# Six-axis arc welding arm

**Who needs it**
- Workshops of tram, bus and rail operators, and the technical colleges that train their welders. They repair and build brackets, frames and housings in small batches, and cannot find enough welders.
- They buy by framework tender, so interfaces must be standard. Motors, bearings and seals must be trade items that they can reorder themselves.

**What it does**
- A floor-mounted six-axis arm for MIG/MAG welding, complete with wire feeder and torch.
- Reach 1,437 mm to the wrist centre.
- Payload 3 kg, with its centre of mass up to 300 mm from the wrist centre and 100 mm off the flange axis.
- Ranges, J1 to J6: ±170°, −90/+160°, −180/+70°, ±190°, ±140°, ±360°.
- Speeds: 225, 215, 225, 425, 425 and 625°/s.
- Repeatability ±0.1 mm.
- Welding current 220 A at 60% duty; wire 0.8 to 1.2 mm.

**Where it stands**
- Indoors, among spatter, dust and splashes: IP54 for the arm.
- Four M16 floor anchors on a 325 mm square; floor fixing within 450 × 450 mm.
- Shoulder pivot 600 to 800 mm above the floor, to suit existing work tables.
- At most 200 kg complete, for the workshops' hoists.

**What it connects to**
- Existing cabinet for 200 V servo motors, with a size 16B heavy-duty hood.
- Welding current plug 35-50; 6 mm gas hose.
- Tool flange ISO 9409-1-50-4-M6.

**Service**
- The calibrated zero must survive power-off and routine upkeep.

**Business**
- 400 arms a year.
- Works cost at most €15,000, without cabinet and welding supply.
- We have machining, gear cutting, sheet metal, welding, moulding, printing and paint in house. Foundries, forges, extruders, heat treaters and parts dealers supply the rest.

# The design

## What the reach and payload ask of each joint

Links of 150 mm (J1 to J2), 610 mm (upper arm) and a forearm of 650 mm set 190 mm above the elbow give 150 + 610 + √(650² + 190²) = 1,437 mm.

The worst load on J2 is the arm stretched level. With estimated link masses, 15 × 0.31 + 22 × 0.65 + 10.5 × 0.96 + 2.5 × 1.29 + 3 × 1.59 = 37 kg·m, or 363 N·m. Cables add about 10.

| Axis | Load at rest, N·m | Drive rated / peak, N·m | Ratio | Motor at full speed / limit, rpm |
|---|---|---|---|---|
| J1 | none | 310 / 900 | 121.5 | 4,555 / 5,000 |
| J2 | 373 | 412 / 1,029 | 126 | 4,515 / 5,000 |
| J3 | 92 | 245 / 612 | 126 | 4,725 / 5,000 |
| J4 | 10 | 25 / 56 | 67.4 | 4,773 / 6,000 |
| J5 | 10 | 16 / 34 | 60 | 4,250 / 6,000 |
| J6 | 2.9 | 5.4 / 18 | 51 | 5,383 / 6,000, with J5 turning too |

J1 swings about 45 kg·m². At peak torque that is 900 / 45 = 20 rad/s², so it reaches full speed in 0.2 s. J2's brake holds 8 × 126 = 1,008 N·m.

## Where feeder, motors and cables go

| Choice | Taken | Alternative | Why it loses |
|---|---|---|---|
| Wire feeder | on the elbow | on the floor | The torch lead would span 0.7 + 0.61 + 0.68 = 2 m before any slack, against 1.17 m. On the elbow the feeder costs J2 3.7 × 9.81 × 0.71 = 26 N·m |
| J5 and J6 motors | in the forearm, with belts | at the joints | A 92 mm motor and a 22 mm gear, both ahead of the J5 axis, put the flange 114 mm from it, against 100. J5 would also swing another 1.1 kg |
| J1 motor | beside the axis | on the axis | It blocks the centre. Cables outside the base would need 0.14 m × 5.9 rad = 0.83 m of moving loop |
| Moving links | sand-cast aluminium | sand-cast iron | 2.7 times the weight at the same walls; J2 has only 9% in hand |
| | | die-cast aluminium | A €60,000 tool adds €150 an arm in its first year, for each link. The cost aim rules it out |

## Three large joints

J1 uses a hollow cycloidal reducer of ratio 32.54 behind a 30 to 112 tooth spur pair. A fixed tube of 45 mm bore carries the harness through it. Nine M10 screws hold the reducer to the base by friction: 9 × 35 kN × 57 mm × 0.135 = 2,400 N·m, against a 900 peak.

J2 and J3 are the same stack in two sizes: motor, reducer and link on one axis. J1 and J3 share a 1 kW motor, although J3 needs less torque, because one type fewer serves the cost aim.

The upper arm is a hollow box, about 90 × 70 mm at mid-length, with walls of 7 to 8 mm that thicken at the outer corners. J2's peak torque gives 1,029,000 × 45 / 2,400,000 = 19 MPa, so stiffness and castability set the wall.

J1 stops at ±170.6°, where a sleeved 20 mm pin meets a steel block. At peak torque the pin takes 900 / 0.135 = 6.7 kN. In a full-speed crash it should bend, and is then renewed. J2 and J3 meet polyurethane buffers about 3° past their ranges.

## A wrist carried from one side

Strain wave gears are flat enough for J4 to J6, and their crossed roller bearings carry the links. J4's bearing alone holds the forearm: about 55 N·m at rest against 258 allowed. Fast moves may reach 220, an estimate still to be tested.

Both belts run on one side of the forearm, under one cover. J6's drive passes through J5's hollow input and turns the corner on a pair of mitre gears. J6 therefore moves when J5 does, and the controller must correct for it.

## Pieces and how they are made

| Pieces | Material | Process and what it asks |
|---|---|---|
| Pedestal | S235 | laser-cut plates on a sawn 273 mm tube; the top is ground and reamed after welding |
| Base | cast iron | sand cast and milled; it stands still, so its weight costs no torque |
| Turret, upper arm, elbow, forearm, wrist body, motor cover | A356 | sand cast with 1.5° draft and a few millimetres of stock on machined faces, then milled |
| Four spur gears | 16MnCr5 | hobbed, case-hardened, bore and face ground |
| J1 ring, cable tube, stop pin, tool flange | C45 | turned |
| J1 stop block; J6 input shaft | 42CrMo4 | milled; turned and ground |
| Pulleys, J5 input housing, J6 spacer, torch mount | 6061-T6 | turned |
| Torch clamp | 6061-T6 | milled |
| Flat covers, J4 motor plate, motor slides, J6 retainer, torch arm | 6061-T6 | laser-cut, then bored or counterbored; the slides' flanks are milled |
| Connector plate, hatch, stays, J4 retainer, feeder bracket | S235 | laser-cut, some welded |
| Encoder caps | ABS | injection moulded |
| Torch disc; feeder insulator | phenolic laminate; acetal | turned; laser-cut |
| J4 cable tube | acetal | turned |
| J6 cross shaft | hardened shaft steel | turned from ground shafting |
| Battery board | FR4 | etched and assembled |

Motors, reducers, bearings, seals, foam strip, belts, mitre gears, feeder and torch are bought.

## Welding current and cables

220 A at 60% duty heats like 220 × √0.6 = 170 A. Five 10 mm² leads share it at 34 A each, and twist where one thick lead would not. The 10 mm disc at the torch and the 5 mm sheet under the feeder, with insulating bushes round their screws, keep that current out of the arm.

The main harness twists 170° each way over about 425 mm along J1's axis, then loops past J2 and J3 in padded sleeves. A separate fine-wire harness passes through J4, with 368 mm free for ±190°. It unplugs behind the elbow.

## Building and servicing it

1. Weld and anchor the pedestal. Join base, J1 reducer and turret, and bolt them on.
2. Add the J1 motor, the J2 drive and the upper arm, then the elbow with its J3 drive.
3. Build the wrist, bolt it to the forearm, add the J4 gear and slide the forearm into the elbow. Fit J4's spur pair and motor.
4. Lay the wrist harness, lower in the two plugged motors, tension the belts and close the covers.
5. Fit feeder, main harness and torch. Grease, run in and calibrate.

Battery and board sit on a hatch in the connector plate and come out on their lead while the arm stays powered. Hands then work beside 200 V contacts, so the board needs a second battery socket with its own diode, to change packs with the arm switched off. Each joint has a pair of 6 mm slots; a gauge blade through both resets zero after a change of motor, belt or harness. The controller stores each motor's encoder angle at zero, so after a new belt or harness the blade only has to find the right turn or belt tooth; a new motor brings a new angle, and its joint is calibrated again. The wrist's slots are milled 6.00 to 6.05 mm wide and the blade is ground to 5.97, which leaves the joint at most 0.08 mm of play each way. From end to end that is 0.16 mm, more than half a belt tooth, so the joint is turned against the blade the same way when its angle is stored and when it is found again.

The belt motors' slides, milled 65.80 to 65.85 mm wide, are guided by pockets of 65.95 to 66.00, with at most 0.2 mm of play along 42 mm of flank. They can turn by 0.27°, which moves J5's zero by 0.27° / 60, or 0.02 mm at 300 mm; with 2 mm of play it would be 0.24 mm.

## Check against the brief

| Target | Verdict |
|---|---|
| Reach 1,437 mm | Met |
| Payload 3 kg | Not yet shown. At rest J2 is tightest, 373 of its rated 412 N·m on estimated masses; the arm must be weighed with its roll cover and longer loops. J4's bearing in fast moves is to be tested |
| Ranges | J1: met, its stops lie outside, though by only 0.6°. J2 and J3: their stops lie about 3° outside, but at the ends the harness loops bend to 53 and 32 mm instead of 64; missed until they are led further out. J4 to J6: to be tested; they have no hard stops and rely on the controller, and cable life at the ends is unproven |
| Speeds | Met on motor speed |
| Repeatability ±0.1 mm | To be tested. Play in J1's spur pair is 0.16 / 84 / 32.54 × 1,437 = 0.08 mm at full reach, if approached from both sides |
| 220 A, 0.8 to 1.2 mm wire | Met on the torch's current rating and the feeder's wire range; lead temperature to be tested |
| IP54 | To be tested. Cover gaskets are squeezed 30%, but laid from strip they have joints, which the test must cover; missed at the feeder, whose rolls lie open, live and able to draw in a finger: they need a hinged insulating cover, whose weight falls on J2 and whose hinge must find its hold beside levers, knobs and welding lug |
| Anchors, 450 mm square | Met: 325 mm pattern, 390 mm plate |
| Shoulder 600 to 800 mm | Met: 705 mm |
| 200 kg | Met: 176 kg, partly estimated |
| Cabinet, welding, gas and flange interfaces | Met in size: 16B socket, 35-50 welding socket, push-in union for 6 mm hose, four M6 on a 50 mm circle in the face of a 63 mm spigot. The cabinet's contact layout must still be asked of the buyer |
| Zero kept | Met for power-off; missed for a battery change with the arm switched off, until the board has its second socket. Met for a new belt or harness, through the stored angles, though the gauge blade must first find the right turn or belt tooth. A tooth shifts J5's slots by just 18° / 60, or 0.27 mm at 52 mm radius, and J6's by 18° / 51, or 0.26 mm at 42 mm; turned against the blade the same way each time, they are found again to 0.08 mm or better, which is less than half a tooth |
| Trade spares | Met for motors, bearings, shaft seals and O-rings, and for the cover gaskets: they are laid from 4 × 2 mm foam strip sold by the metre, 2.3 m an arm, as frames cut to our own shapes could be had only from us; not yet for the bearings inside the J4 and J5 gears, which come on input shafts made to order: their maker must first give them an order number that the workshops can use |
| €15,000 | Not costed; sand castings and shared motor types serve it. Bought parts, castings and our machine hours for 400 arms a year must be added up before release |

The weak spots are my own trade-offs. The J2 and J3 loops lie close to the castings, and at the ends of travel bend to an estimated 53 and 32 mm radius where 64 is advised, so the harness is a wear part. Worn through, it could put 200 V on the arm, so both loops must be led further out until they bend at 64 mm or more, and tried for snagging. The model that follows has none of the changes still asked for here; harness loops, torch cable, roll cover, battery socket and costing hold up its release. The torch cable also suffers with J4 at its end and J6 near a full turn; programs should not dwell there. It carries the welding current, so it needs a longer loop, its length to be found by trial.

design.py (build123d, millimetres) builds the pieces and their assembly, and ends with product, the parts list, where each made piece names the folder of its shop programs. Its other words: bodies: what moves as one, the first standing still; joins: how the copies of a body hold; joints: a tree, each at 0 in the pose drawn; couples: gears, screws, belts and cables; order: each copy with the way it comes from, and how far; show: about six seconds of the product at work; stands: false if it is held, hung or bolted down; mounted: what a wall, door or bench holds; beside: lies by the product; yearly: how many are made in a year; spec: the ratings, loads, sizes and flows of such a product; drives: what moves each axis; tools: tool points with their payload; unit: two parts of one bought reducer or screw; harnesses: wires and cables with their ends, holds and runs, cut to length; tolerances: datums, sizes and fits that matter, by piece. Part 1 of 5:

FILE: design.py
"""Six-axis arc welding arm on its pedestal, with wire feeder and torch: 1,437 mm reach, 3 kg at the wrist."""

import math
from collections import namedtuple
from functools import cache

from build123d import *


# ---------------------------------------------------------------- skeleton
PEDESTAL_H = 255
SHOULDER_X, SHOULDER_Z = 150, 450
UPPER_ARM_L, ELBOW_OFFSET, FOREARM_L, FLANGE_X = 610, 190, 650, 100
POSE = {"J1": -60, "J2": 8, "J3": 31, "J4": 0, "J5": 72, "J6": 30}
# J3 is counted against the upper arm.
LIMITS = {"J1": (-170, 170), "J2": (-90, 160), "J3": (-180, 70), "J4": (-190, 190), "J5": (-140, 140), "J6": (-360, 360)}

# Each link has its frame: x forward, y to the left, z up when all axes stand at zero.
BASE = Pos(0, 0, PEDESTAL_H)
TURRET = BASE * Rot(0, 0, POSE["J1"])
ARM = TURRET * Pos(SHOULDER_X, 0, SHOULDER_Z) * Rot(0, POSE["J2"], 0)
ELBOW = ARM * Pos(0, 0, UPPER_ARM_L) * Rot(0, POSE["J3"], 0)
FOREARM = ELBOW * Pos(0, 0, ELBOW_OFFSET) * Rot(POSE["J4"], 0, 0)
WRIST = FOREARM * Pos(FOREARM_L, 0, 0) * Rot(0, POSE["J5"], 0)
TORCH_CLOCK = -90  # at J6's zero the torch stands on the side of its cable's loop, so the cable winds as far one way as the other
TOOL = WRIST * Pos(FLANGE_X, 0, 0) * Rot(POSE["J6"] + TORCH_CLOCK, 0, 0)

# ---------------------------------------------------------------- shop standards
DRAFT = math.tan(math.radians(1.5))
STOCK = 2.5  # on cast faces that are machined
LEAD = 0.5  # chamfer at the mouth of every seat
TIGHT = 0.02  # interference of a bearing in its seat; journals take a half or a quarter of it
RUBBER_TIGHT = 0.3  # oversize of seals, caps and plugs in their bores
PITCH = {3: 0.5, 4: 0.7, 5: 0.8, 6: 1, 8: 1.25, 10: 1.5, 12: 1.75, 16: 2}
CLEAR = {3: 3.4, 4: 4.5, 5: 5.5, 6: 6.6, 8: 9, 10: 11, 16: 18}
HEAD = {3: 5.5, 4: 7, 5: 8.5, 6: 10, 8: 13, 10: 16, 12: 18, 16: 24}
SINK = {3: 6.5, 4: 8, 5: 10, 6: 11, 8: 14.5, 10: 18, 16: 28}
WAYS = {"+X": (1, 0, 0), "-X": (-1, 0, 0), "+Y": (0, 1, 0), "-Y": (0, -1, 0), "+Z": (0, 0, 1), "-Z": (0, 0, -1)}
FLIP = Rot(180, 0, 0)
PLUG_D, PLUG_PITCH = 8, 1  # DIN 906 taper plugs close the grease ports
GASKET_T, GASKET_W, GASKET_DEPTH = 2, 4.5, 1.4  # each cover seats on metal, and squeezes its closed-cell foam by 30% in a rebate inside the screws
ZERO_SLOT = 6  # each joint has a slot in both its links; at zero a gauge blade of 5.97 enters the two at once. Those of J5 and J6 are milled 6.00 to 6.05 wide, to tell one belt tooth from the next
BUFFER_D, BUFFER_H, BUFFER_STUD = 30, 20, 10  # met about three degrees past each end of J2 and J3
SLEEVE_CLIP = 44  # round the padded sleeves in which the harness crosses J2 and J3
Key = namedtuple("Key", "size length sunk")  # DIN 6885 A
KEY_6, KEY_4, KEY_3 = Key(6, 25, 3.5), Key(4, 14, 2.5), Key(3, 8, 1.8)
Groove = namedtuple("Groove", "floor mouth z width")

# ---------------------------------------------------------------- the drives: sizes as sold; lengths and the cycloids' bolt patterns are estimates
Servo = namedtuple("Servo", "side pilot circle bolt shaft reach flange stator brake encoder_d encoder rotor_d key key_z socket plugs")
SERVO_1500 = Servo(130, 110, 145, 8, 19, 55, 12, 88, 30, 60, 34, 72, KEY_6, 36, (26, 22), ("M17 6", "M12 8"))
SERVO_1000 = Servo(100, 95, 115, 8, 19, 55, 12, 128, 46, 60, 34, 52, KEY_6, 36, (26, 22), ("M17 6", "M12 8"))
SERVO_200 = Servo(60, 50, 70, 4, 11, 30, 7, 52, 24, 52, 16, 30, KEY_4, 14, (8, 14), ("Micro-Fit 2x3", "Nano-Fit 2x4"))
SERVO_200_SEALED = SERVO_200._replace(socket=(10, 18), plugs=("M12 power 6", "M12 8"))  # J4's stands in the open
Cycloid = namedtuple("Cycloid", "outer band pilot case_circle case_bolt carrier carrier_circle carrier_bolt")
CYCLOID_42 = Cycloid(159, 40, 126, 144, 6, 112, 84, 10)
CYCLOID_25 = Cycloid(133, 34, 104, 120, 5, 92, 68, 8)
CYCLOID_50C = Cycloid(222, 24, 182, 204, 8, 140, 114, 10)
PILOT_L, CARRIER_PROUD, MOTOR_BACK = 14, 6, 70  # from the face that a J2 or J3 reducer's case seats on; the carrier's from the far side of the case's band
Wave = namedtuple("Wave", "outer outer_circle outer_count outer_seal inner inner_circle inner_count inner_seal bolt flex length ring")  # the SHF pattern
WAVE_25 = Wave(110, 102, 12, 90, 85, 77, 16, 68, 4, 63, 34, 22)  # its crossed roller bearing alone carries the forearm: 258 N m allowed, 55 at rest, 220 at most
WAVE_17 = Wave(80, 74, 12, 64, 60, 54, 16, 47, 3, 43, 26, 17)
WAVE_14 = Wave(70, 64, 8, 54, 50, 44, 8, 38, 3, 34, 22, 14)
WAVE_RATIO, CYCLOID_RATIO, J1_REDUCER_RATIO = 50, 126, 32.54
J1_MODULE, J1_PINION, J1_WHEEL = 1.5, 30, 112
J4_MODULE, J4_PINION, J4_WHEEL = 1, 46, 62
BELT_PITCH, BELT_W, SMALL_PULLEY, LARGE_PULLEY, MITRE_TEETH, MITRE_BORE = 5, 9, 20, 24, 20, 8


# ---------------------------------------------------------------- places and outlines
def seat(x, y, z, way, turn=0):
    """A place on a face; its z points out of the metal."""
    across = (0, 1, 0) if way[1] == "X" else (1, 0, 0)
    return Plane((x, y, z), across, WAYS[way]).location * Rot(0, 0, turn)


def up(z):
    return Pos(0, 0, z)


def lifted(places, z):
    return [p * up(z) for p in places]


def bolt_circle(face, circle, count, start=0):
    return [face * Rot(0, 0, start + 360 * k / count) * Pos(circle / 2, 0, 0) for k in range(count)]


def spots(face, points):
    return [face * Pos(x, y, 0) for x, y in points]


def rect(x0, x1, y0, y1, r=0):
    return [(x0, y0, r), (x1, y0, r), (x1, y1, r), (x0, y1, r)]


def corners(x, y):
    return [(x, y), (-x, y), (-x, -y), (x, -y)]


def outline(points):
    """A closed wire through corners (x, y) or (x, y, radius)."""
    at, ends, edges = [Vector(p[0], p[1]) for p in points], [], []
    for k, p in enumerate(points):
        a, b = (at[k - 1] - at[k]).normalized(), (at[(k + 1) % len(at)] - at[k]).normalized()
        r, half = p[2] if len(p) > 2 else 0, math.acos(max(-1, a.dot(b))) / 2
        ends.append([at[k] + way * (r / math.tan(half)) for way in (a, b)])
        edges.append([Edge.make_three_point_arc(ends[k][0], at[k] + (a + b).normalized() * (r / math.sin(half) - r), ends[k][1])] if r else [])
    return Wire([e for k, arc in enumerate(edges) for e in (*arc, Edge.make_line(ends[k][1], ends[(k + 1) % len(at)][0]))])


def inset(points, by):
    """The corners of a counter-clockwise outline, with each side moved inward."""
    at, moved = [Vector(p[0], p[1]) for p in points], []
    for k, p in enumerate(points):
        a, b = (Vector(0, 0, 1).cross(v).normalized() for v in (at[k] - at[k - 1], at[(k + 1) % len(at)] - at[k]))
        q = at[k] + (a + b) * (by / (1 + a.dot(b)))
        moved.append((q.X, q.Y, *p[2:]))
    return moved


# ---------------------------------------------------------------- features, each added to the piece that is being built
def pad(points, height, face=Pos(), mode=Mode.ADD):
    add(face * Solid.extrude(Face(outline(points)), (0, 0, height)), mode=mode)


def turn(profile, face=Pos(), mode=Mode.ADD):
    """A revolve of (radius, z) corners about the face's z."""
    add(face * Solid.revolve(Plane.XZ * Face(outline(profile)), 360, Axis.Z), mode=mode)


def boss(d, z0, z1, face=Pos(), mode=Mode.ADD):
    add(face * up(z0) * Solid.make_cylinder(d / 2, z1 - z0), mode=mode)


def drafted(points, below, above, parting, edge=3):
    """An extrusion to both sides of the parting plane, with draft and broken edges."""
    sides = [[(h - math.copysign(edge, h), DRAFT * (abs(h) - edge)), (h, DRAFT * abs(h) + edge)] if h else [] for h in (below, above)]
    add(Solid.make_loft([parting * up(z) * outline(inset(points, by)) for z, by in (*sides[0][::-1], (0, 0), *sides[1])], ruled=True))


def section(x, y0, y1, z0, z1, r0, r1):
    """A link's section across x, with draft from z = 0; r0 and r1 round the corners on the y0 and y1 sides."""
    top, bottom = z1 * DRAFT, -z0 * DRAFT
    return Plane.YZ.offset(x) * outline([(y1, 0), (y1 - top, z1, r1), (y0 + top, z1, r0), (y0, 0), (y0 + bottom, z0, r0), (y1 - bottom, z0, r1)])


def faired(rows, count):
    """Rows at even steps, on curves through the given ones that never overshoot them."""
    rates = [[(v - u) / (b[0] - a[0]) for u, v in zip(a, b)] for a, b in zip(rows, rows[1:])]
    slopes = [rates[0], *([2 * p * q / (p + q) if p * q > 0 else 0 for p, q in zip(a, b)] for a, b in zip(rates, rates[1:])), rates[-1]]
    for i in range(count):
        x = rows[0][0] + (rows[-1][0] - rows[0][0]) * i / (count - 1)
        k = min(sum(r[0] <= x for r in rows), len(rows) - 1) - 1
        h = rows[k + 1][0] - rows[k][0]
        t = (x - rows[k][0]) / h
        yield [(1 + 2 * t) * (1 - t) ** 2 * a + t * (1 - t) ** 2 * h * p + t * t * (3 - 2 * t) * b + t * t * (t - 1) * h * q
               for a, b, p, q in zip(rows[k], rows[k + 1], slopes[k], slopes[k + 1])]


def ridges(x0, x1, reach=300):
    """The room between two walls across x, with draft from z = 0."""
    lean = reach * DRAFT * 0.75
    walls = outline([(x0, 0), (x0 + lean, -reach), (x1 - lean, -reach), (x1, 0), (x1 - lean, reach), (x0 + lean, reach)])
    return Solid.extrude(Plane.XZ.offset(reach) * Face(walls), (0, 2 * reach, 0))


def lofted(rows, frame=Pos(), smooth=0, ridged=False):
    """A body through section rows: creased at each row, or faired through so many sections; ridged gives draft to its ends."""
    body = Solid.make_loft([frame * section(*row) for row in (faired(rows, smooth) if smooth else rows)], ruled=not smooth)
    add(body & frame * ridges(rows[0][0] + 0.2, rows[-1][0] - 0.2) if ridged else body)


def hub(r, z0, z1, face, edges=(3, 3)):
    """A cast disc whose axis lies in the parting; the mould draws along the face's x."""
    disc = Solid.revolve(Plane.XZ * Face(outline([(0, z0 - 0.2), (r, z0 - 0.2, edges[0]), (r, z1 + 0.2, edges[1]), (0, z1 + 0.2)])), 360, Axis.Z)
    add(face * (disc & Rot(0, -90, 0) * ridges(z0, z1, r + 5)))


def stepped(outer, inner=(), lead=LEAD):
    """The profile of a turned piece from its (diameter, from, to) steps, with a chamfer on each outside edge."""
    points = [(d / 2, z) for d, *ends in outer for z in ends]
    points += [(d / 2, z) for d, *ends in inner for z in ends][::-1] or [(0, outer[-1][2]), (0, outer[0][1])]
    points = [p for k, p in enumerate(points) if p[0] or points[k - 1][0] or points[(k + 1) % len(points)][0]]
    at, profile = [Vector(*p) for p in points], []
    for k, p in enumerate(at):
        a, b = p - at[k - 1], at[(k + 1) % len(at)] - p
        broken = lead and p.X and a.cross(b).Z > 0 and min(a.length, b.length) > 2.5 * lead
        profile += [p - a.normalized() * lead, p + b.normalized() * lead] if broken else [p]
    return [(round(p.X, 4), round(p.Y, 4)) for p in profile]


# Machined features are listed once, here: the model cuts them, and the programs are worked out from the same lists.
Cut = namedtuple("Cut", "kind at size depth was pitch", defaults=[0, 0])


def drilled(places, d, depth):
    return [Cut("drill", p, d, depth) for p in places]


def pointed(places, d, depth):
    """Blind holes that end in the drill's point."""
    return [Cut("pointed", p, d, depth) for p in places]


def reamed(places, d, depth):
    return [Cut("ream", p, d, depth) for p in places]


def tapped(places, d, depth, pitch=0):
    return [Cut("tap", p, d, depth, pitch=pitch or PITCH[d]) for p in places]


def ported(places, depth, hole=drilled):
    return hole(places, PLUG_D - PLUG_PITCH, depth) + tapped(places, PLUG_D, 10, PLUG_PITCH)


def cleared(places, bolt, depth, sunk=0):
    """Clearance holes from the faces that the heads bear on, which lie so deep in counterbores."""
    return drilled(lifted(places, sunk), CLEAR[bolt], depth + sunk) + [Cut("sink", p * up(sunk), SINK[bolt], sunk) for p in places if sunk]


def bored(place, d, depth, was=0):
    """A round pocket; was is the diameter that is open already."""
    return [Cut("bore", place, d, depth, was)]


def fitted(place, d, depth, was=0):
    """An H7 seat with its lead-in."""
    return [Cut("seat", place, d, depth, was)]


def led_in(place, d, size=0.3):
    """A lead-in at the far mouth of a seat that is bored right through."""
    return [Cut("lead", place, d, size)]


def grooved(place, groove):
    """A ring's groove in a bore; its z is measured down from the place."""
    return [Cut("groove", place * up(-groove.z), groove.floor, groove.width, groove.mouth)]


def spot_faced(places, d, stock=STOCK + 1):
    return [Cut("sink", p * up(stock), d, stock) for p in places]


def faced(place, d, stock=STOCK + 1, was=0):
    return bored(place * up(stock), d, stock, was)


def spigot(place, d, height, out_to):
    """A round boss left standing; place is its top."""
    return [Cut("spigot", place, out_to, height, d)]


def pocketed(place, points, depth):
    return [Cut("pocket", place, points, depth)]


def skimmed(place, points, stock=STOCK + 1):
    """A flat that the face mill runs right across."""
    return [Cut("skim", place * up(stock), points, stock)]


def widened(opening, by):
    return [(x, y, r + by) for x, y, r in inset(opening, -by)]


def rebated(place, *openings):
    """A gasket's room round these openings."""
    return [cut for opening in openings for cut in pocketed(place, widened(opening, GASKET_W), GASKET_DEPTH)]


def zero_slot(place, length, depth):
    """It runs along the place's x."""
    return pocketed(place, rect(0, length, -ZERO_SLOT / 2, ZERO_SLOT / 2, 2.7), depth)


def buffer_seats(places):
    return [cut for p in places for cut in faced(p, BUFFER_D + 4, 5)] + tapped(places, 8, BUFFER_STUD + 2)


def key_shape(key):
    return rect(-key.size / 2, key.size / 2, -key.length / 2, key.length / 2, key.size / 2 - 0.1)


def keyseat(key, shaft, z):
    return pocketed(seat(shaft / 2, 0, z, "+X"), key_shape(key), key.sunk)


def keyway(key, bore, z0, z1):
    return pocketed(up(z1), rect(0, bore / 2 + key.size - key.sunk + 0.3, -key.size / 2, key.size / 2), z1 - z0)


def cutter(cut):
    kind, at, size, depth, was, pitch = cut
    if kind in ("pocket", "skim"):
        return at * Solid.extrude(Face(outline(size)), (0, 0, -depth))
    r = size / 2
    profile = [(max(was / 2 - 4, 0), 0), (max(was / 2 - 4, 0), -depth), (r, -depth), (r, 0)]
    if kind == "pointed":
        profile[1] = (0, -depth - 0.3 * size)
    if kind == "seat":
        profile[3:] = [(r, -LEAD), (r + LEAD, 0)]
    if kind == "lead":
        profile[3] = (r + depth, 0)
    if kind == "spigot":
        profile[:2] = [(was / 2 - LEAD, 0), (was / 2, -LEAD), (was / 2, -depth)]
    if kind == "tap":
        core, floor = r - pitch / 2, -depth - 2 * pitch
        profile[1:2] = [(0, floor), (core, floor), (core, -depth)]
    return at * Solid.revolve(Plane.XZ * Face(outline(profile)), 360, Axis.Z)


def machine(cuts):
    if cuts:
        add([cutter(cut) for cut in cuts], mode=Mode.SUBTRACT)


def turned_piece(profile, cuts=(), grooves=()):
    with BuildPart() as piece:
        turn(profile)
        for groove in grooves:
            turn(rect(*sorted((groove.floor / 2, groove.mouth / 2)), groove.z, groove.z + groove.width), mode=Mode.SUBTRACT)
        machine(cuts)
    return piece.part


def plate_piece(points, thickness, cuts=()):
    with BuildPart() as piece:
        pad(points, thickness)
        machine(cuts)
    return piece.part


def gasket_piece(*openings, rounds=()):
    """A frame laid from 4 wide foam strip, round openings that run into each other; rounds: (x, diameter)."""
    with BuildPart() as gasket:
        with BuildSketch():
            for by, mode in ((GASKET_W - 0.5, Mode.ADD), (0, Mode.SUBTRACT)):
                add([Face(outline(widened(opening, by))) for opening in openings], mode=mode)
                for x, d in rounds:
                    with Locations((x, 0)):
                        Circle(d / 2 + by, mode=mode)
        extrude(amount=GASKET_T)
    return gasket.part


def cast_piece(skin, cores, cuts):
    with BuildPart() as piece:
        add(skin, clean=False)
        if cores:
            add(cores, mode=Mode.SUBTRACT, clean=False)
        machine(cuts)
    return piece.part


# ---------------------------------------------------------------- bolt patterns that the drives share with their housings
def motor_bolts(face, servo):
    return bolt_circle(face, servo.circle, 4, 45)


def case_bolts(face, unit):
    return bolt_circle(face, unit.case_circle, 12, 15)


def carrier_bolts(face, unit):
    return bolt_circle(face, unit.carrier_circle, 9)


def flex_bolts(face, unit):
    return bolt_circle(face, unit.outer_circle, unit.outer_count, 180 / unit.outer_count)


def spline_bolts(face, unit):
    return bolt_circle(face, unit.inner_circle, unit.inner_count, 180 / unit.inner_count)


def cycloid_housing_cuts(face, unit, servo):
    """The reducer's seat and grease room on one side of a wall, the lip seal's and the motor's seats on the other."""
    back = face * up(-MOTOR_BACK) * FLIP
    return [*faced(face, unit.outer + 8, 4, was=unit.pilot - 30), *fitted(face, unit.pilot, PILOT_L + 1, was=unit.pilot - 30),
            *bored(face * up(-34), 38, 10, was=26), *tapped(case_bolts(face, unit), unit.case_bolt, 15),
            *fitted(back, servo.pilot, 4, was=26), *fitted(back * up(-4), 47, 23, was=26), *tapped(motor_bolts(back, servo), servo.bolt, 16)]


def cycloid_core(face, unit):
    room = unit.pilot / 2 - 12
    with BuildPart() as core:
        turn([(0, 30), (0, -110), (13, -110), (15, -44), (15, -36), (room + 1, -36, 5), (room - 1, 30)], face)
    return core.part


def hub_cuts(face, unit, web, cover_seat, cover_d):
    """An arm's hub: face is where the carrier seats; the screw heads and the grease outlet lie in a recess under a cover."""
    outside = face * up(-cover_seat) * FLIP
    return [*faced(face * up(3), unit.outer + 9, 4), *fitted(face * up(3), unit.carrier, 3), *faced(outside, cover_d + 2, 44),
            *bored(outside, unit.carrier - 4, cover_seat - web, was=unit.carrier - 20), *faced(hub_floor(face, web), unit.carrier - 20),
            *drilled(carrier_bolts(face, unit), CLEAR[unit.carrier_bolt], web), *tapped(hub_cover_bolts(outside, cover_d), 5, 10),
            *ported([hub_floor(face, web)], web)]


def hub_floor(face, web):
    return face * up(-web) * FLIP


def hub_cover_bolts(face, cover_d):
    return bolt_circle(face, cover_d - 13, 2, -10)


# ---------------------------------------------------------------- base
FOOT, FOOT_T, FOOT_BOLTS, BASE_H, BASE_WALL = 283, 14, 240, 208, 8
BASE_R, BASE_TOP_R, BASE_BACK = 137, 121, -112
CARRIER_Z, BASE_CEILING, BASE_BORE, CARRIER_GRIP = 205, 190, 86, 25
BOSS_Z = CARRIER_Z - CARRIER_GRIP - STOCK
# Nine M10 of class 12.9 at 35 kN, on hardened washers and spot faces, hold 2,400 N m by friction once bedded in; J1's peak is 900
CARRIER_SEATS = carrier_bolts(up(CARRIER_Z - CARRIER_GRIP) * FLIP, CYCLOID_50C)
PANEL = seat(-116, 0, 108, "-X")  # the connector plate's face; its y points down
PANEL_BOLTS = [*corners(69, 79), (69, 0), (-69, 0), (0, 79), (0, -79)]
WINDOW = rect(-61, 61, -71, 71, 11)
BASE_EARTH = seat(-84, 0, 165, "-X")  # on an ear that faces the window
FOOT_DOWELS, FOOT_DOWEL_D, FOOT_DOWEL_PROUD = [(126, 90), (-126, 90)], 10, 7  # one in a hole, one in a slot
STOP_BLOCK_X, STOP_BLOCK_Z, STOP_BLOCK_T, STOP_BLOCK_HALF, STOP_BLOCK_BOLTS = 130, 194, 24, 32, (-22, 22)
J1_DRAIN = Rot(0, 0, 100) * Pos(CYCLOID_50C.carrier_circle / 2, 0, CARRIER_Z)  # old grease leaves under the reducer
J1_OUTLET = seat(J1_DRAIN.position.X, 121.8, 197.5, "+Y")
FOOT_SEATS = spots(up(FOOT_T - 2), corners(FOOT_BOLTS / 2, FOOT_BOLTS / 2))
BASE_CUTS = [
    *skimmed(FLIP, rect(-145, 145, -145, 145), 4),
    *(cut for side in (0, 180) for cut in pocketed(Rot(0, 0, side) * FLIP, rect(-47, 47, 134, 160, 9), 7)),
    *cleared(FOOT_SEATS, 16, FOOT_T - 2, sunk=3),
    *fitted(up(BASE_H), CYCLOID_50C.carrier, BASE_H - CARRIER_Z, was=70), *bored(up(CARRIER_Z), BASE_BORE, CARRIER_Z - BOSS_Z + 1, was=70),
    *drilled(carrier_bolts(up(CARRIER_Z), CYCLOID_50C), CLEAR[10], CARRIER_GRIP), *spot_faced(CARRIER_SEATS, 22),
    *reamed([Pos(*FOOT_DOWELS[0]) * FLIP], FOOT_DOWEL_D, 8), *pocketed(Pos(*FOOT_DOWELS[1]) * FLIP, rect(-7, 7, -5.01, 5.01, 4.5), 8),
    *pocketed(up(BASE_H + 1), rect(111, 150, -STOP_BLOCK_HALF - 0.05, STOP_BLOCK_HALF + 0.05, 6.5), BASE_H + 1 - STOP_BLOCK_Z),
    *tapped([Pos(STOP_BLOCK_X, y, STOP_BLOCK_Z) for y in STOP_BLOCK_BOLTS], 8, 16),
    *bored(J1_DRAIN, 12, 1.5), *drilled([J1_DRAIN], 6, 7.5), *ported([J1_OUTLET], 73, pointed), *faced(BASE_EARTH, 21, 4), *tapped([BASE_EARTH], 6, 12),
    *skimmed(PANEL, rect(-84, 84, -104, 91), 8), *pocketed(PANEL, WINDOW, 24), *rebated(PANEL, WINDOW), *tapped(spots(PANEL, PANEL_BOLTS), 4, 9)]


def base_plan(z, r, back, half):
    """The base's D-shaped plan: round in front, drawn in to a flat at the rear."""
    with BuildSketch(Plane.XY.offset(z)) as plan:
        with BuildLine():
            angle = math.atan2(half, back) - math.acos(r / math.hypot(back, half))
            side = (r * math.cos(angle), r * math.sin(angle))
            ThreePointArc((side[0], -side[1]), (r, 0), side)
            FilletPolyline(side, (back, half), (back, -half), (side[0], -side[1]), radius=14)
        make_face()
    return plan.sketch.face()


@cache
def base_skin():
    with BuildPart() as base:
        loft([base_plan(4, BASE_R, BASE_BACK - 1, 95), base_plan(BASE_H, BASE_TOP_R, BASE_BACK + 4, 91)], ruled=True)
        fillet(base.edges().group_by(Axis.Z)[-1], 5)
        drafted(rect(-FOOT / 2, FOOT / 2, -FOOT / 2, FOOT / 2, 16), 0, FOOT_T + 3, up(-3), 2)
        drafted(rect(-123, -92, -83, 83, 3), 0, 192, up(8))  # frame of the connector plate
        add(Solid.make_loft([up(z) * outline(rect(90, x, -half, half, 5)) for z, x, half in ((8, 141, 56), (BASE_H - 0.5, 137.4, 52))], ruled=True))  # rib under the J1 stop block
    return base.part


def base_cores():
    with BuildPart() as room:
        loft([base_plan(-33, BASE_R - BASE_WALL - 3, BASE_BACK + 10, 85), base_plan(-3.2, BASE_R - BASE_WALL, BASE_BACK + 7, 87),
              base_plan(BASE_CEILING, BASE_TOP_R - BASE_WALL + 1, BASE_BACK + 12, 81)], ruled=True)
        fillet(room.edges().group_by(Axis.Z)[-1], 8)
        turn([(0, BOSS_Z), (73, BOSS_Z, 3), (78, BASE_CEILING - 0.5, 5), (90, BASE_CEILING + 1), (0, BASE_CEILING + 1)], mode=Mode.SUBTRACT)  # boss under the carrier's screws
        turn([(0, BOSS_Z - 5), (38, BOSS_Z - 5), (36, 235), (0, 235)])
        pad(rect(-12, 12, -35, 12, 8), -20, BASE_EARTH * up(STOCK), Mode.SUBTRACT)
    return [room.part]


def make_base():
    return cast_piece(base_skin(), base_cores(), BASE_CUTS)


# ---------------------------------------------------------------- turret
TURRET_R, TURRET_Z, TURRET_TOP, GEAR_ROOM_TOP = 122, 256, 322, 298
J1_CENTRES, J1_MOTOR_ANGLE = J1_MODULE * (J1_PINION + J1_WHEEL) / 2, 105
J1_MOTOR_XY = (J1_CENTRES * math.cos(math.radians(J1_MOTOR_ANGLE)), J1_CENTRES * math.sin(math.radians(J1_MOTOR_ANGLE)))
J1_PAD = seat(*J1_MOTOR_XY, 336, "+Z")
J1_FACE = seat(0, 0, TURRET_Z, "-Z")
J2_FACE = seat(SHOULDER_X, -46, SHOULDER_Z, "-Y")
J1_STOP, STOP_PIN_D, STOP_PIN_SEAT = seat(-135, 0, TURRET_Z, "-Z"), 20, 54  # meets the stop block just past each end of J1
STOP_SCREW = J1_STOP * up(-STOP_PIN_SEAT - 6) * FLIP
J2_STOPS = [seat(135, -73, 349, "+X"), seat(58, -73, 402, "+Z")]  # forward; backward
TURRET_CLIP = seat(-74, -72, 336, "+Z", 192)
TURRET_PLUGS = [seat(18, -68, 320, "+Z"), seat(SHOULDER_X, -22, 535, "+Z"), seat(237, -22, 440, "+X")]  # J1's inlet; J2's vent for the first fill, and its inlet
LIFTING_EYES = [seat(SHOULDER_X, 4, 535, "+Z"), seat(0, -99, 320, "+Z"), seat(-101, 38, 320, "+Z")]  # for M10 eyebolts, DIN 580, which come out before it runs
TURRET_PADS = [*(Rot(0, 0, angle) * seat(TURRET_R, 0, 268, "+X") for angle in (-90, -55)), seat(27, 132, 284, "+X")]  # threads for the user's own fittings
J1_STAY_FACE, J1_STAY_BOLTS = seat(0, J2_FACE.position.Y + MOTOR_BACK, 0, "-Y"), [(74, 422), (74, 472)]
ALONG_Z = Plane((0, 0, 0), (0, 0, 1), (0, 1, 0)).location  # rows are (z, x0, x1, y0, y1, rear radius, front radius)
UPSTAND = [(255, 30, 124, -34, 86, 8, 8), (322, 46, 184, -41, 66, 8, 8), (388, 56, 239, -44, 44, 8, 8), (450, 59, 240, -44, 27, 8, 8),
           (492, 62, 237, -44, 27, 8, 8), (524, 88, 212, -44, 27, 8, 8), (538, 116, 184, -42, 23, 8, 8)]
PARTING_Y = Plane.XZ.location  # outlines are (x, z); above the parting is -y


def j1_case_bolts(z):
    return [p * FLIP for p in bolt_circle(up(z), CYCLOID_50C.case_circle, 8, J1_MOTOR_ANGLE + 22.5)]


TURRET_CUTS = [
    *skimmed(J1_FACE, rect(-160, 135, -165, 130), 8), *fitted(J1_FACE, CYCLOID_50C.pilot, 9, was=170),
    *bored(J1_FACE * up(-9), 177, GEAR_ROOM_TOP - TURRET_Z - 9, was=166), *faced(seat(0, 0, GEAR_ROOM_TOP, "-Z"), 164, 3, was=50),
    *fitted(seat(0, 0, GEAR_ROOM_TOP, "-Z"), 78, 12, was=50), *tapped(j1_case_bolts(TURRET_Z), 8, 22),
    *fitted(J1_STOP, STOP_PIN_D, STOP_PIN_SEAT), *cleared([STOP_SCREW], 8, 6, sunk=5),
    *faced(up(TURRET_TOP), 88, 15, was=50), *fitted(up(TURRET_TOP), 68, 8, was=50),
    *pocketed(J1_PAD * up(7), rect(-68, 68, -112, 66, 11), 7), *fitted(J1_PAD, SERVO_1000.pilot, 4.5), *bored(J1_PAD * up(-4), 54, 63),
    *tapped(motor_bolts(J1_PAD, SERVO_1000), 8, 16),
    *pocketed(seat(SHOULDER_X, 50, SHOULDER_Z, "+Y"), rect(-100, 68, -100, 68, 11), 26), *cycloid_housing_cuts(J2_FACE, CYCLOID_42, SERVO_1500),
    *buffer_seats(J2_STOPS), *faced(TURRET_CLIP, 40, 5), *tapped([TURRET_CLIP, *(p * FLIP for p in spots(J1_STAY_FACE, J1_STAY_BOLTS))], 6, 14),
    *(cut for p in TURRET_PLUGS for cut in faced(p, 16, 5)), *ported(TURRET_PLUGS[:1], 24), *ported(TURRET_PLUGS[1:], 40),
    *(cut for p in LIFTING_EYES for cut in faced(p, 27, 5)), *tapped(LIFTING_EYES, 10, 18), *tapped(TURRET_PADS, 6, 8),
    *zero_slot(J1_FACE * Pos(116, 0), 18, 4), *zero_slot(seat(SHOULDER_X, -33, 539, "+Z", -90), 17, 5)]


@cache
def turret_skin():
    x, y = J1_MOTOR_XY
    with BuildPart() as turret:
        hub(TURRET_R, TURRET_Z - 5.5, TURRET_TOP + STOCK, Rot(0, 0, 90), (0, 11))
        lofted(UPSTAND, ALONG_Z, ridged=True)
        drafted([(x - 40, 257, 8), (x + 48, 257, 8), (x + 58, 276, 8), (x + 58, 342, 4), (x - 58, 342, 4), (x - 58, 296, 8)], -y - 54, 0, PARTING_Y)
        drafted(rect(-158, -106, 252, 320, 8), -23, 23, PARTING_Y)  # ear of the J1 stop pin
        drafted([(70, 290, 4), (108, 300, 6), (139, 329, 4), (139, 366, 4), (96, 366, 10), (56, 318, 4)], 0, 62, Pos(0, -26, 0) * PARTING_Y)  # lug of the forward J2 buffer
        drafted([(45, 306, 4), (84, 306, 4), (100, 356, 6), (76, 406.5, 4), (45, 406.5, 4)], -6, 86, PARTING_Y, 2)  # lug of the backward one
        drafted(rect(-88, -60, 305, 340.5, 4), -6, 84, PARTING_Y)  # rib under the harness clip
        turn([(0, -10), (82, -10), (81, STOCK), (0, STOCK)], J2_FACE)
        add(turret_scoops(), mode=Mode.SUBTRACT)
    return turret.part


def turret_scoops():
    """The hollows under the J2 motor and between the buffers' lugs."""
    with BuildPart() as scoops:
        drafted([(124, 274, 5), (209, 373, 5), (68, 373, 8), (68, 330, 8), (124, 330, 8)], 0, 94, Pos(0, 96, 0) * PARTING_Y)
        drafted([(63, 326, 5), (106, 326, 5), (102, 351, 5), (63, 356, 5)], -50, 0, Pos(0, -92, 0) * PARTING_Y)
    return scoops.part


def turret_cores():
    with BuildPart() as gear_room:
        turn([(0, 214), (86, 216), (86, GEAR_ROOM_TOP - STOCK), (28, GEAR_ROOM_TOP - STOCK), (28, 323.6), (41, 323.6), (41, 385), (0, 386)])
        turn([(0, 273), (23, 273, 3), (23, 326, 3), (0, 326)], Pos(*J1_MOTOR_XY))
    return [gear_room.part, cycloid_core(J2_FACE, CYCLOID_42)]


def make_turret():
    return cast_piece(turret_skin(), turret_cores(), TURRET_CUTS)


# ---------------------------------------------------------------- upper arm
ALONG_ARM = Plane((0, 0, 0), (0, 0, 1), (-1, 0, 0)).location  # rows are (z, y0, y1, x0, x1, outer radius, inner radius)
ARM_SHAPE = [(-24, -130, -92, 74), (20, -141, -92, 76), (70, -153, -92, 70), (122, -167, -92, 60), (170, -179, -105, 52), (215, -186, -114, 47),
             (370, -184, -114, 45), (432, -183, -112, 45), (478, -182, -102, 46), (520, -177, -87, 51), (565, -158, -85, 59), (600, -137, -84, 63), (630, -121, -84, 63)]
ARM_ROOM = [(104, -150, -100, 54), (125, -157, -101, 52), (170, -166, -113, 45), (215, -167, -121, 40), (370, -167, -121, 38),
            (432, -167, -119, 38), (478, -167, -110, 39), (516, -166, -98, 43)]
J2_HUB_R, J3_HUB_R, J2_COVER_D, J3_COVER_D = 82, 70, 134, 112
J2_HUB, J3_HUB = seat(0, -92, 0, "+Y"), seat(0, -84, UPPER_ARM_L, "+Y")
J2_WEB, J2_COVER_SEAT, J3_WEB, J3_COVER_SEAT = 20, 39, 18, 38
J2_OUTLET, J3_OUTLET = hub_floor(J2_HUB, J2_WEB), hub_floor(J3_HUB, J3_WEB)  # new grease drives the old through the reducer and out here
ARM_CLIPS = [seat(-18, -176, 148, "-Y", 172), seat(-20, -172, 538, "-Y", 180)]
ARM_PLUGS = [seat(0, -115, 250, "+Y"), seat(0, -114.5, 410, "+Y")]  # close the core holes
ARM_EARTH = seat(-19, -175, 250, "-Y", 180)
J2_LUG_Y, J3_LUG_Y = -62, -63
ARM_CUTS = [
    *hub_cuts(J2_HUB, CYCLOID_42, J2_WEB, J2_COVER_SEAT, J2_COVER_D), *hub_cuts(J3_HUB, CYCLOID_25, J3_WEB, J3_COVER_SEAT, J3_COVER_D),
    *pocketed(seat(0, -188, 0, "-Y"), rect(-30, 30, 200, 508, 14), 13),
    *(cut for p in ARM_CLIPS for cut in pocketed(p * up(8), rect(-56, 18, -15, 15, 9), 8)), *tapped([*ARM_CLIPS, ARM_EARTH], 6, 11),
    *zero_slot(seat(0, J2_LUG_Y + 1, 80, "+Y", -90), 20, 4), *zero_slot(seat(0, J3_LUG_Y + 1, 511, "+Y", -90), 20, 4),
    *(cut for p in ARM_PLUGS for cut in (*faced(p, 48, 3, was=30), *fitted(p, 40, 8, was=30)))]


@cache
def upper_arm_skin():
    with BuildPart() as arm:
        lofted([(z, y0, y1, -half, half, 7, 9) for z, y0, y1, half in ARM_SHAPE], ALONG_ARM, smooth=30)
        for face, r in ((J2_HUB, J2_HUB_R), (J3_HUB, J3_HUB_R)):
            hub(r, -43, 6.6, face, (7, 3))
        for clip in ARM_CLIPS:
            drafted(rect(-3, 18, -12, 12, 4), -31, 26, Plane.YZ.location * Pos(clip.position.Y, clip.position.Z, 0))
        drafted(rect(-100, J2_LUG_Y, 85, 114, 5), -22, 22, Plane.YZ.location)  # J2 stop lug
        drafted([(-106, 478, 1), (J3_LUG_Y, 506, 8), (J3_LUG_Y, 524, 5), (-92, 532, 2)], -20, 20, Plane.YZ.location)  # J3 stop lug, faired into the arm
    return arm.part


def upper_arm_cores():
    with BuildPart() as room:
        lofted([(z, y0, y1, -half, half, 6, 6) for z, y0, y1, half in ARM_ROOM], ALONG_ARM, smooth=20)
        for plug in ARM_PLUGS:
            turn([(0, -15), (18, -15), (18, 40), (0, 41)], plug)
    cores = [room.part]
    for face, unit, web in ((J2_HUB, CYCLOID_42, J2_WEB), (J3_HUB, CYCLOID_25, J3_WEB)):
        r = unit.carrier / 2 - 5
        with BuildPart() as recess:
            turn([(0, -112), (r, -110), (r, -web - STOCK, 3), (0, -web - STOCK)], face)
        cores.append(recess.part)
    return cores


def make_upper_arm():
    return cast_piece(upper_arm_skin(), upper_arm_cores(), ARM_CUTS)


# ---------------------------------------------------------------- elbow
J3_FACE = seat(0, -44, 0, "-Y")
ELBOW_PARTING = 10
HEAD_BACK, HEAD_FRONT, J4_WALL, J4_SEAT, NECK_ROOM = 98, 190, 118, 127, 156
J4_NECK, J4_SHAFT, J4_BEARING, J4_SEAL = 120, 30, 42, 40  # the forearm turns in the head with a gap of 1
J4_SEAL_LEAD = (1.4, 3)  # DIN 3760 lead-in at both ends of the J4 shaft, whose lip seals go on lip first
J4_CENTRES = J4_MODULE * (J4_PINION + J4_WHEEL) / 2
J4_MOTOR_XY = (J4_CENTRES * math.cos(math.radians(45)),) * 2  # to the left of the J4 line and below it
HEAD_REAR, HEAD_FACE = seat(HEAD_BACK, 0, ELBOW_OFFSET, "-X"), seat(HEAD_FRONT, 0, ELBOW_OFFSET, "+X")
J4_FACE, J4_REAR = seat(J4_SEAT, 0, ELBOW_OFFSET, "+X"), seat(J4_WALL, 0, ELBOW_OFFSET, "-X")
# The 6806NR's own snap ring locates it, so its seat runs right through and is bored with the circular spline's
J4_RING_FLOOR, J4_RING_D, J4_RING_T, J4_RING_DEPTH = 40.7, 43.7, 0.85, 2.15  # ISO 464
J4_PLATE_BOLTS = [(-46, -27), (46, -27), (-46, 26), (2, 58), (70, 2)]
J4_PLATE_PINS = [(-50, 0), (62, -18)]
DECK_SLOPE = 31
DECK = Pos(160, 0, 274) * Rot(0, -DECK_SLOPE, 0)  # the slope that carries the feeder
DECK_BOLTS = [(x, y) for x in (-32, -62) for y in (-45, 45)]
J3_STOPS = [seat(98, -67, 12, "-Z"), seat(46, -67, 94, "-X")]  # forward; backward
J4_STAY_FACE, J4_STAY_BOLTS = seat(0, J3_FACE.position.Y + MOTOR_BACK, 0, "-Y"), [(-26, 72), (14, 72)]
ELBOW_CLIP = seat(88, -68, 43, "+X", -90)
ELBOW_PLUGS = [seat(-75, -20, 0, "-X"), seat(0, -20, -75, "-Z")]  # J3's vent for the first fill, and its inlet
HEAD_PADS = spots(seat(164, 0, ELBOW_OFFSET, "+X"), [(y, 55) for y in (-54, 54)])  # threads for the user's own fittings
ALONG_HEAD = Plane((0, ELBOW_PARTING, 0), (1, 0, 0), (0, -1, 0)).location
# One block, square behind and drawn in to the forearm's round root; rows are (x, z0, z1, y0, y1, lower radius, upper radius).
HEAD_SHAPE = [(94, 110, 238, -83, 79, 14, 12), (114, 109, 250, -85, 80, 22, 18), (134, 111, 262, -83, 77, 33, 27), (154, 115, 272, -78, 73, 44, 38),
              (174, 120, 266, -71, 68, 51, 48), (194, 126, 254, -64, 64, 52, 52)]
ELBOW_CUTS = [
    *pocketed(seat(0, 30, 0, "+Y"), rect(-85, 56, -95, 56, 11), 4), *cycloid_housing_cuts(J3_FACE, CYCLOID_25, SERVO_1000),
    *skimmed(HEAD_FACE, rect(-80, 80, -78, 90), 4), *bored(HEAD_FACE, J4_NECK + 2, HEAD_FRONT - NECK_ROOM, was=102),
    *bored(HEAD_FACE * up(NECK_ROOM - HEAD_FRONT), WAVE_25.outer + 4, NECK_ROOM - J4_SEAT - 2, was=102),
    *faced(J4_FACE * up(2), 106, 3, was=24), *fitted(J4_FACE * up(2), WAVE_25.inner, 2, was=24),
    *skimmed(HEAD_REAR, rect(-87, 82, -54, 80.5), 4), *bored(HEAD_REAR, 86, J4_WALL - HEAD_BACK, was=24),
    *bored(HEAD_REAR * Pos(*J4_MOTOR_XY), 54, J4_WALL - HEAD_BACK), *fitted(J4_FACE, J4_BEARING, J4_SEAT - J4_WALL, was=24),
    *bored(J4_REAR, J4_BEARING + 6, J4_RING_DEPTH, was=24), *led_in(J4_REAR * up(-J4_RING_DEPTH), J4_BEARING), *cleared(spline_bolts(J4_REAR, WAVE_25), 4, J4_SEAT - J4_WALL),
    *tapped(spots(HEAD_REAR, J4_PLATE_BOLTS), 5, 11), *reamed(spots(HEAD_REAR, J4_PLATE_PINS), 4, 9),
    *skimmed(DECK, rect(-92, 10, -87, 82), 6), *tapped(spots(DECK, DECK_BOLTS), 6, 12), *(cut for p in HEAD_PADS for cut in faced(p, 11, 26)), *tapped(HEAD_PADS, 6, 8),
    *buffer_seats(J3_STOPS), *pocketed(ELBOW_CLIP * up(4), rect(-22, 10, -12, 14, 6.5), 4), *tapped([ELBOW_CLIP], 6, 12),
    *tapped([p * FLIP for p in spots(J4_STAY_FACE, J4_STAY_BOLTS)], 6, 14),
    *(cut for p in ELBOW_PLUGS for cut in faced(p, 16, 4)), *ported(ELBOW_PLUGS, 38),
    *zero_slot(J3_FACE * Rot(0, 0, -90) * Pos(72, 0, 3), 11, 9), *zero_slot(HEAD_FACE * Pos(57, 0), 15, 3)]


@cache
def elbow_skin():
    parting = Pos(0, ELBOW_PARTING, 0) * PARTING_Y
    with BuildPart() as elbow:
        turn([(0, -18.5), (77, -18.5, 3), (78, 0), (76, 56.5, 5), (0, 56.5)], parting)
        drafted([(-68, 10, 10), (-40, -62, 10), (86, -70, 8), (104, 40, 40), (161, 122, 10), (150, 140, 5), (104, 140, 2), (100, 106, 4), (10, 106, 30), (-44, 84, 24)], -18, 11, parting)  # web
        drafted([(-44, -75, 2), (90, -75, 10), (107, 38, 40), (166, 124, 4), (153, 135, 4), (96, 46, 46), (80, -65, 4), (-44, -65, 2)], -56, 0, parting, 0.5)  # front flange
        drafted([(-42, -74, 1), (89, -74, 10), (99, -4, 1), (89, -1, 1), (79, -63, 4), (-42, -63, 1)], -118, 0, parting, 0.8)  # motor guard
        lofted([(x, z0, z1, ELBOW_PARTING - y1, ELBOW_PARTING - y0, *radii) for x, z0, z1, y0, y1, *radii in HEAD_SHAPE], ALONG_HEAD, smooth=11, ridged=True)
        drafted([(70, 62, 6), (112, 56, 6), (150, 118, 6), (104, 122, 6)], -50, 0, parting)  # gusset under the head
        drafted([(71, 7, 3), (115, 7, 5), (115, 31, 5), (92, 33, 3), (92, 58, 5), (48, 56, 3), (65, 32, 20)], -6, 90, parting, 2)  # lug of the forward J3 buffer and the harness clip
        drafted([(41.5, 60, 3), (60, 44, 3), (72, 44, 3), (67, 109, 8), (41.5, 109, 3)], -8, 89, parting, 2)  # lug of the backward one
    return elbow.part


def elbow_cores():
    with BuildPart() as bore:
        turn([(0, -66), (13, -65), (13, 4.5), (54, 4.5, 3), (54, 104), (0, 105)], J4_FACE)
    return [cycloid_core(J3_FACE, CYCLOID_25), bore.part]


def make_elbow():
    return cast_piece(elbow_skin(), elbow_cores(), ELBOW_CUTS)


# ---------------------------------------------------------------- forearm
BELT_SIDE, BELT_FLOOR, MOTOR_FLOOR, MOTOR_SIDE, HUB_END, HUB_R = -79, -50, -44, 40, -23, 56
J5_BELT_L, J6_BELT_L = 670, 800
J5_MOTOR_X = FOREARM_L - (J5_BELT_L - BELT_PITCH * (SMALL_PULLEY + LARGE_PULLEY) / 2) / 2
J6_MOTOR_X = FOREARM_L - (J6_BELT_L - BELT_PITCH * SMALL_PULLEY) / 2
J6_DROP = 12  # the J6 motor sits deeper by the step between the two belts
MOTOR_WEBS = [seat(J5_MOTOR_X, BELT_FLOOR, 0, "-Y"), seat(J6_MOTOR_X, BELT_FLOOR - J6_DROP, 0, "-Y")]
BEAM_SHAPE = [(194, -59, 16, 50, 44, 20), (218, -73, 18, 53, 26, 18), (250, -81.5, 20, 54, 10, 16), (400, -81.5, 20, 54, 10, 28), (450, -81.5, 19, 54, 10, 32),
              (505, -81.5, 12, 54, 10, 26), (535, -81.5, -12, 54, 10, 20), (558, -81.5, -45, 54, 10, 6), (590, -81.5, -45.5, 54, 10, 5), (645, -81.5, -45.5, 54, 10, 5)]  # x, y0, y1, half height, radii
HUMP_SHAPE = [(188, -65, 65, 65, 54, 54), (212, -61, 62, 59, 47, 48), (250, -44, 61, 53, 24, 37), (330, -30, 61, 52, 10, 35), (400, -30, 60, 52, 10, 35), (444, -30, 51, 50, 10, 42)]
COLLAR_END = 199  # from here on the crown of the hump is the motor cover
MOTOR_ROOM = [(184, -41.5, 33, 40, 14, 12), (250, -41.5, 33, 44, 5, 12), (410, -41.5, 33, 44, 5, 12), (434, -41.5, 33, 43, 5, 20),
              (437, -41.5, 11, 44, 5, 22), (505, -41.5, 2, 44, 5, 18)]
ROOT = seat(J4_SEAT + WAVE_25.length - 3, 0, 0, "-X")
BELT_FACE, WEB_FACE = seat(0, BELT_SIDE, 0, "-Y"), seat(0, BELT_FLOOR, 0, "-Y")
MOTOR_FACE, J5_FACE = seat(0, MOTOR_SIDE, 0, "+Y"), seat(FOREARM_L, MOTOR_FLOOR, 0, "+Y")
BELT_COVER_BOLTS = [(260, 0), *((x, z) for x in (345, 488, 592) for z in (-40, 40)),
                    *((FOREARM_L + 48.5 * math.cos(math.radians(a)), 48.5 * math.sin(math.radians(a))) for a in (-125, -75, -25, 25, 75, 125))]
MOTOR_COVER_BOLTS = [(x, z) for x in (209, 264, 330, 402) for z in (-42, 42)]
BELT_RUN, BELT_END, PULLEY_ROOM = rect(341, 640, -32, 32, 11), rect(268, 366, -32, 32, 11), 82
BELT_WINDOW = [BELT_END[0], *BELT_RUN[1:3], BELT_END[3]]
MOTOR_WINDOW = rect(209, 407, -33.5, 33.5, 11)
PLUG_NOTCHES = [rect(x - 24, x + 15, -39, 39, 5.5) for x in (J5_MOTOR_X, J6_MOTOR_X)]  # the motors go in with their plugs on, which pass here
ROOT_BORE, J5_PILOT = 32, 38
J5_SEAL_CHAMFER = 1.4  # the J5 input housing shuts an O-ring into it, which keeps the wrist's grease off the belts
PLATE_BOLTS = corners(16, 25.5)
FOREARM_CLIP, FOREARM_EARTH = seat(222, -8, -16, "+Y", 90), seat(244, MOTOR_FLOOR, 14, "+Y")
FOREARM_PORT, PORT_D = seat(HUMP_SHAPE[-1][0] - 0.2, 28, 26, "+X"), 12

FOREARM_PADS = [seat(x, y, 54, "+Z") for x, y in ((326, -66), (362, -66), (590, -62), (632, -62))]  # threads for the user's own fittings
FOREARM_CUTS = [
    *faced(ROOT, 130, 4, was=24), *spigot(ROOT, J4_NECK, HEAD_FRONT + 1 - ROOT.position.X, 162), *fitted(ROOT, WAVE_25.outer, 3, was=24), *fitted(ROOT * up(-3), J4_BEARING, 7.5, was=24),
    *fitted(ROOT * up(-10.5), J4_SEAL, 8, was=24), *bored(ROOT * up(-18), ROOT_BORE, 10, was=24), *tapped(flex_bolts(ROOT * up(-3), WAVE_25), 4, 10),
    *skimmed(BELT_FACE, rect(205, 710, -58, 58), 5), *pocketed(BELT_FACE, BELT_RUN, BELT_FLOOR - BELT_SIDE),
    *pocketed(BELT_FACE, BELT_END, BELT_FLOOR - J6_DROP - BELT_SIDE),
    *bored(BELT_FACE * Pos(FOREARM_L, 0), PULLEY_ROOM, BELT_FLOOR - BELT_SIDE), *tapped(spots(BELT_FACE, BELT_COVER_BOLTS), 4, 10),
    *rebated(BELT_FACE, BELT_WINDOW), *bored(BELT_FACE * Pos(FOREARM_L, 0), PULLEY_ROOM + 2 * GASKET_W, GASKET_DEPTH, was=PULLEY_ROOM),
    *(cut for web in MOTOR_WEBS for cut in bored(web, 42, 9) + drilled(spots(web, PLATE_BOLTS), 7.5, 9)),  # wide, to tension the belts
    *pocketed(MOTOR_FACE * up(25), rect(COLLAR_END, COLLAR_END + 26, -66, 66, 11), 25), *pocketed(MOTOR_FACE * up(5), rect(COLLAR_END + 6, 456, -64, 64, 11), 5),
    *pocketed(seat(0, MOTOR_FLOOR + 5, 0, "+Y"), rect(265, 405, -33, 33, 10.5), 5),
    *pocketed(seat(J6_MOTOR_X, MOTOR_FLOOR, 0, "+Y"), rect(-35, 35, -33, 33, 10.5), J6_DROP),
    *(cut for notch in PLUG_NOTCHES for cut in pocketed(MOTOR_FACE, notch, 12)), *rebated(MOTOR_FACE, MOTOR_WINDOW, *PLUG_NOTCHES),
    *tapped(spots(MOTOR_FACE, MOTOR_COVER_BOLTS), 4, 8), *faced(FOREARM_CLIP, 25, 3), *faced(FOREARM_EARTH, 26), *tapped([FOREARM_CLIP, FOREARM_EARTH], 6, 12),
    *faced(J5_FACE * up(HUB_END - MOTOR_FLOOR), 116, 5, was=70), *bored(J5_FACE * up(HUB_END - MOTOR_FLOOR), 86, 19),
    *fitted(J5_FACE * up(2), WAVE_17.inner, 2), *fitted(J5_FACE, J5_PILOT, 9), *cleared(spline_bolts(J5_FACE, WAVE_17), 3, 9),
    *led_in(WEB_FACE * Pos(FOREARM_L, 0), J5_PILOT, J5_SEAL_CHAMFER),
    *zero_slot(seat(HEAD_FRONT - 3, 66, 0, "+Y"), 16, 5), *zero_slot(seat(FOREARM_L, HUB_END, -49, "+Y", 90), 11, 5),
    *pointed([FOREARM_PORT], PORT_D, 24), *tapped(FOREARM_PADS, 6, 8)]


@cache
def forearm_skin():
    with BuildPart() as forearm:
        lofted([(x, y0, y1, -half, half, *radii) for x, y0, y1, half, *radii in BEAM_SHAPE], smooth=34)
        lofted([(x, y0, y1, -half, half, *radii) for x, y0, y1, half, *radii in HUMP_SHAPE], smooth=14, ridged=True)
        add(motor_cover_room(), mode=Mode.SUBTRACT)
        hub(HUB_R, -39, -3, J5_FACE * Rot(0, 0, 90), (3, 2))
        hub(HUB_R - 3, -10, 24.5, J5_FACE * Rot(0, 0, 90))  # the wrist's J6 boss passes 4.6 away
        hub(J4_NECK / 2 + 2, -34, 3.2, ROOT * Rot(0, 0, 90), (3, 0))
    return forearm.part


def motor_cover_room():
    """What the cover takes of the hump, less the stock on its seat; it opens away from the parting."""
    plan = rect(COLLAR_END + 4, 460, MOTOR_SIDE + 4, 100, 4)
    return Solid.make_loft([up(z) * outline(inset(plan, -abs(z) * DRAFT)) for z in (-70, 0, 70)], ruled=True)


def forearm_cores():
    with BuildPart() as room:
        lofted([(x, y0, y1, -half, half, *radii) for x, y0, y1, half, *radii in MOTOR_ROOM])
        pad(MOTOR_WINDOW, 62, MOTOR_FACE * up(-26))
        pad(rect(-32, 32, -30, 30, 9), 20, seat(J6_MOTOR_X, MOTOR_FLOOR - J6_DROP + STOCK, 0, "+Y"))
        turn([(0, -35), (13, -35), (13, 34), (0, 35)], ROOT)
        turn([(0, -36), (12, -36), (10, STOCK), (0, STOCK)], FOREARM_CLIP, Mode.SUBTRACT)
    with BuildPart() as belts:
        pad(rect(344, 640, -29.5, 29.5, 10), 60, WEB_FACE * up(STOCK))
        pad(rect(271, 366, -29.5, 29.5, 10), 60 - J6_DROP, WEB_FACE * up(J6_DROP + STOCK))
        boss(77, STOCK, 60 + STOCK, WEB_FACE * Pos(FOREARM_L, 0))
    with BuildPart() as hub:
        turn([(0, 4.5), (40, 4.5, 3), (40, 60), (0, 61)], J5_FACE)
    return [room.part, belts.part, hub.part]


def make_forearm():
    return cast_piece(forearm_skin(), forearm_cores(), FOREARM_CUTS)


# ---------------------------------------------------------------- wrist body
WRIST_SEAT = MOTOR_FLOOR + WAVE_17.length
WRIST_SIDE, WRIST_MOUTH, WRIST_FRONT = seat(0, WRIST_SEAT - 3, 0, "-Y"), seat(0, 17, 0, "+Y"), seat(66, 0, 0, "+X")
WRIST_NOSE, J6_RETAINER_SEAT = WRIST_SIDE * up(12), WRIST_FRONT * up(-7.5)
CROSS_SEAT, CROSS_SEAT_GROOVE = WRIST_MOUTH * up(-35), Groove(19.6, 19, 1.95, 1.1)  # SB 19 snap ring over the 6800's outer ring
J6_RETAINER_SHAPE, J6_RETAINER_BOLTS = rect(-15, 15, -22, 22, 8), [(0, -16.5), (0, 16.5)]
WRIST_PLUGS = [seat(-18.5, 7, 0, "-X"), seat(-54, -12, 0, "-X")]  # grease goes in at the mitre gears, and out behind the J5 gear or at the flange's cap
J5_SPRING_SEAT = fitted(WRIST_NOSE, 26, 6)  # its floor sets the preload of the 6803
WRIST_CUTS = [
    *faced(WRIST_NOSE, 44, 4), *spigot(WRIST_NOSE, 34, 15, 70), *faced(WRIST_SIDE, 112, 5, was=58), *fitted(WRIST_SIDE, WAVE_17.outer, 3, was=58), *J5_SPRING_SEAT,
    *tapped(flex_bolts(WRIST_SIDE * up(-3), WAVE_17), 3, 6),  # these end short of the J6 bearings' bore
    *faced(WRIST_MOUTH, 42, 4), *fitted(WRIST_MOUTH, 26, 4), *bored(WRIST_MOUTH * up(-4), 24, 25), *bored(WRIST_MOUTH * up(-29), 21, 6),
    *fitted(CROSS_SEAT, CROSS_SEAT_GROOVE.mouth - TIGHT / 4, 8), *grooved(CROSS_SEAT, CROSS_SEAT_GROOVE), *bored(CROSS_SEAT * up(-8), 17.4, 2),
    *skimmed(WRIST_FRONT, rect(-46, 46, -46, 62), 4), *fitted(WRIST_FRONT, WAVE_14.outer, 2), *pocketed(WRIST_FRONT * up(-2), inset(J6_RETAINER_SHAPE, -0.5), 5.5),
    *fitted(J6_RETAINER_SEAT, 24, 38), *bored(WRIST_FRONT * up(-45), 22, 17), *tapped(flex_bolts(WRIST_FRONT * up(-2), WAVE_14) + spots(J6_RETAINER_SEAT, J6_RETAINER_BOLTS), 3, 8),
    *tapped(WRIST_PLUGS, PLUG_D, 10, PLUG_PITCH), *pointed(WRIST_PLUGS[1:], 4, 37), *drilled([seat(-19, WRIST_SEAT, 0, "-Y")], 3, 6),
    *zero_slot(WRIST_SIDE * Rot(0, 0, -90) * Pos(49, 0), 11, 5), *zero_slot(WRIST_FRONT * Pos(39, 0), 10, 4)]


@cache
def wrist_body_skin():
    with BuildPart() as wrist:
        for face, steps in ((WRIST_SIDE, [(54, -17.5, 3.4, (5, 0)), (18.5, -41, -10, (3, 0)), (19.5, -5, 14.6, (0, 0))]), (WRIST_FRONT, [(43, -8.4, 3.8, (2, 0)), (17.5, -62, -2, (0, 0))])):
            for r, z0, z1, edges in steps:
                hub(r, z0, z1, face * Rot(0, 0, 90), edges)
        drafted([(38, -20, 4), (68.8, -20, 1), (68.8, 28, 1), (40, 28, 6)], -36, 60, Pos())  # box that ties the J6 face to the disc
    return wrist.part


def make_wrist_body():
    return cast_piece(wrist_body_skin(), [], WRIST_CUTS)


# ---------------------------------------------------------------- pedestal
FLOOR_PLATE, ANCHORS, PLATE_T, TUBE_D, TUBE_WALL = 390, 325, 25, 273, 8
TOP_T = PLATE_T - 0.5  # ground flat after welding
TUBE_L = PEDESTAL_H - PLATE_T - TOP_T
ANCHOR_SEATS = spots(up(PLATE_T), corners(ANCHORS / 2, ANCHORS / 2))
FLOOR_PLATE_CUTS = cleared([*ANCHOR_SEATS, up(PLATE_T)], 16, PLATE_T)  # the middle hole vents the weldment
TOP_PLATE_CUTS = tapped(lifted(FOOT_SEATS, TOP_T - FOOT_T + 2), 16, PLATE_T + 5) + reamed(spots(up(TOP_T), FOOT_DOWELS), FOOT_DOWEL_D, PLATE_T + 2)


def make_floor_plate():
    return plate_piece(rect(-FLOOR_PLATE / 2, FLOOR_PLATE / 2, -FLOOR_PLATE / 2, FLOOR_PLATE / 2, 4), PLATE_T, FLOOR_PLATE_CUTS)


def make_pedestal_tube():
    return turned_piece(rect(TUBE_D / 2 - TUBE_WALL, TUBE_D / 2, 0, TUBE_L))


def make_top_plate():
    return plate_piece(rect(-FOOT / 2, FOOT / 2, -FOOT / 2, FOOT / 2, 4), TOP_T, TOP_PLATE_CUTS)
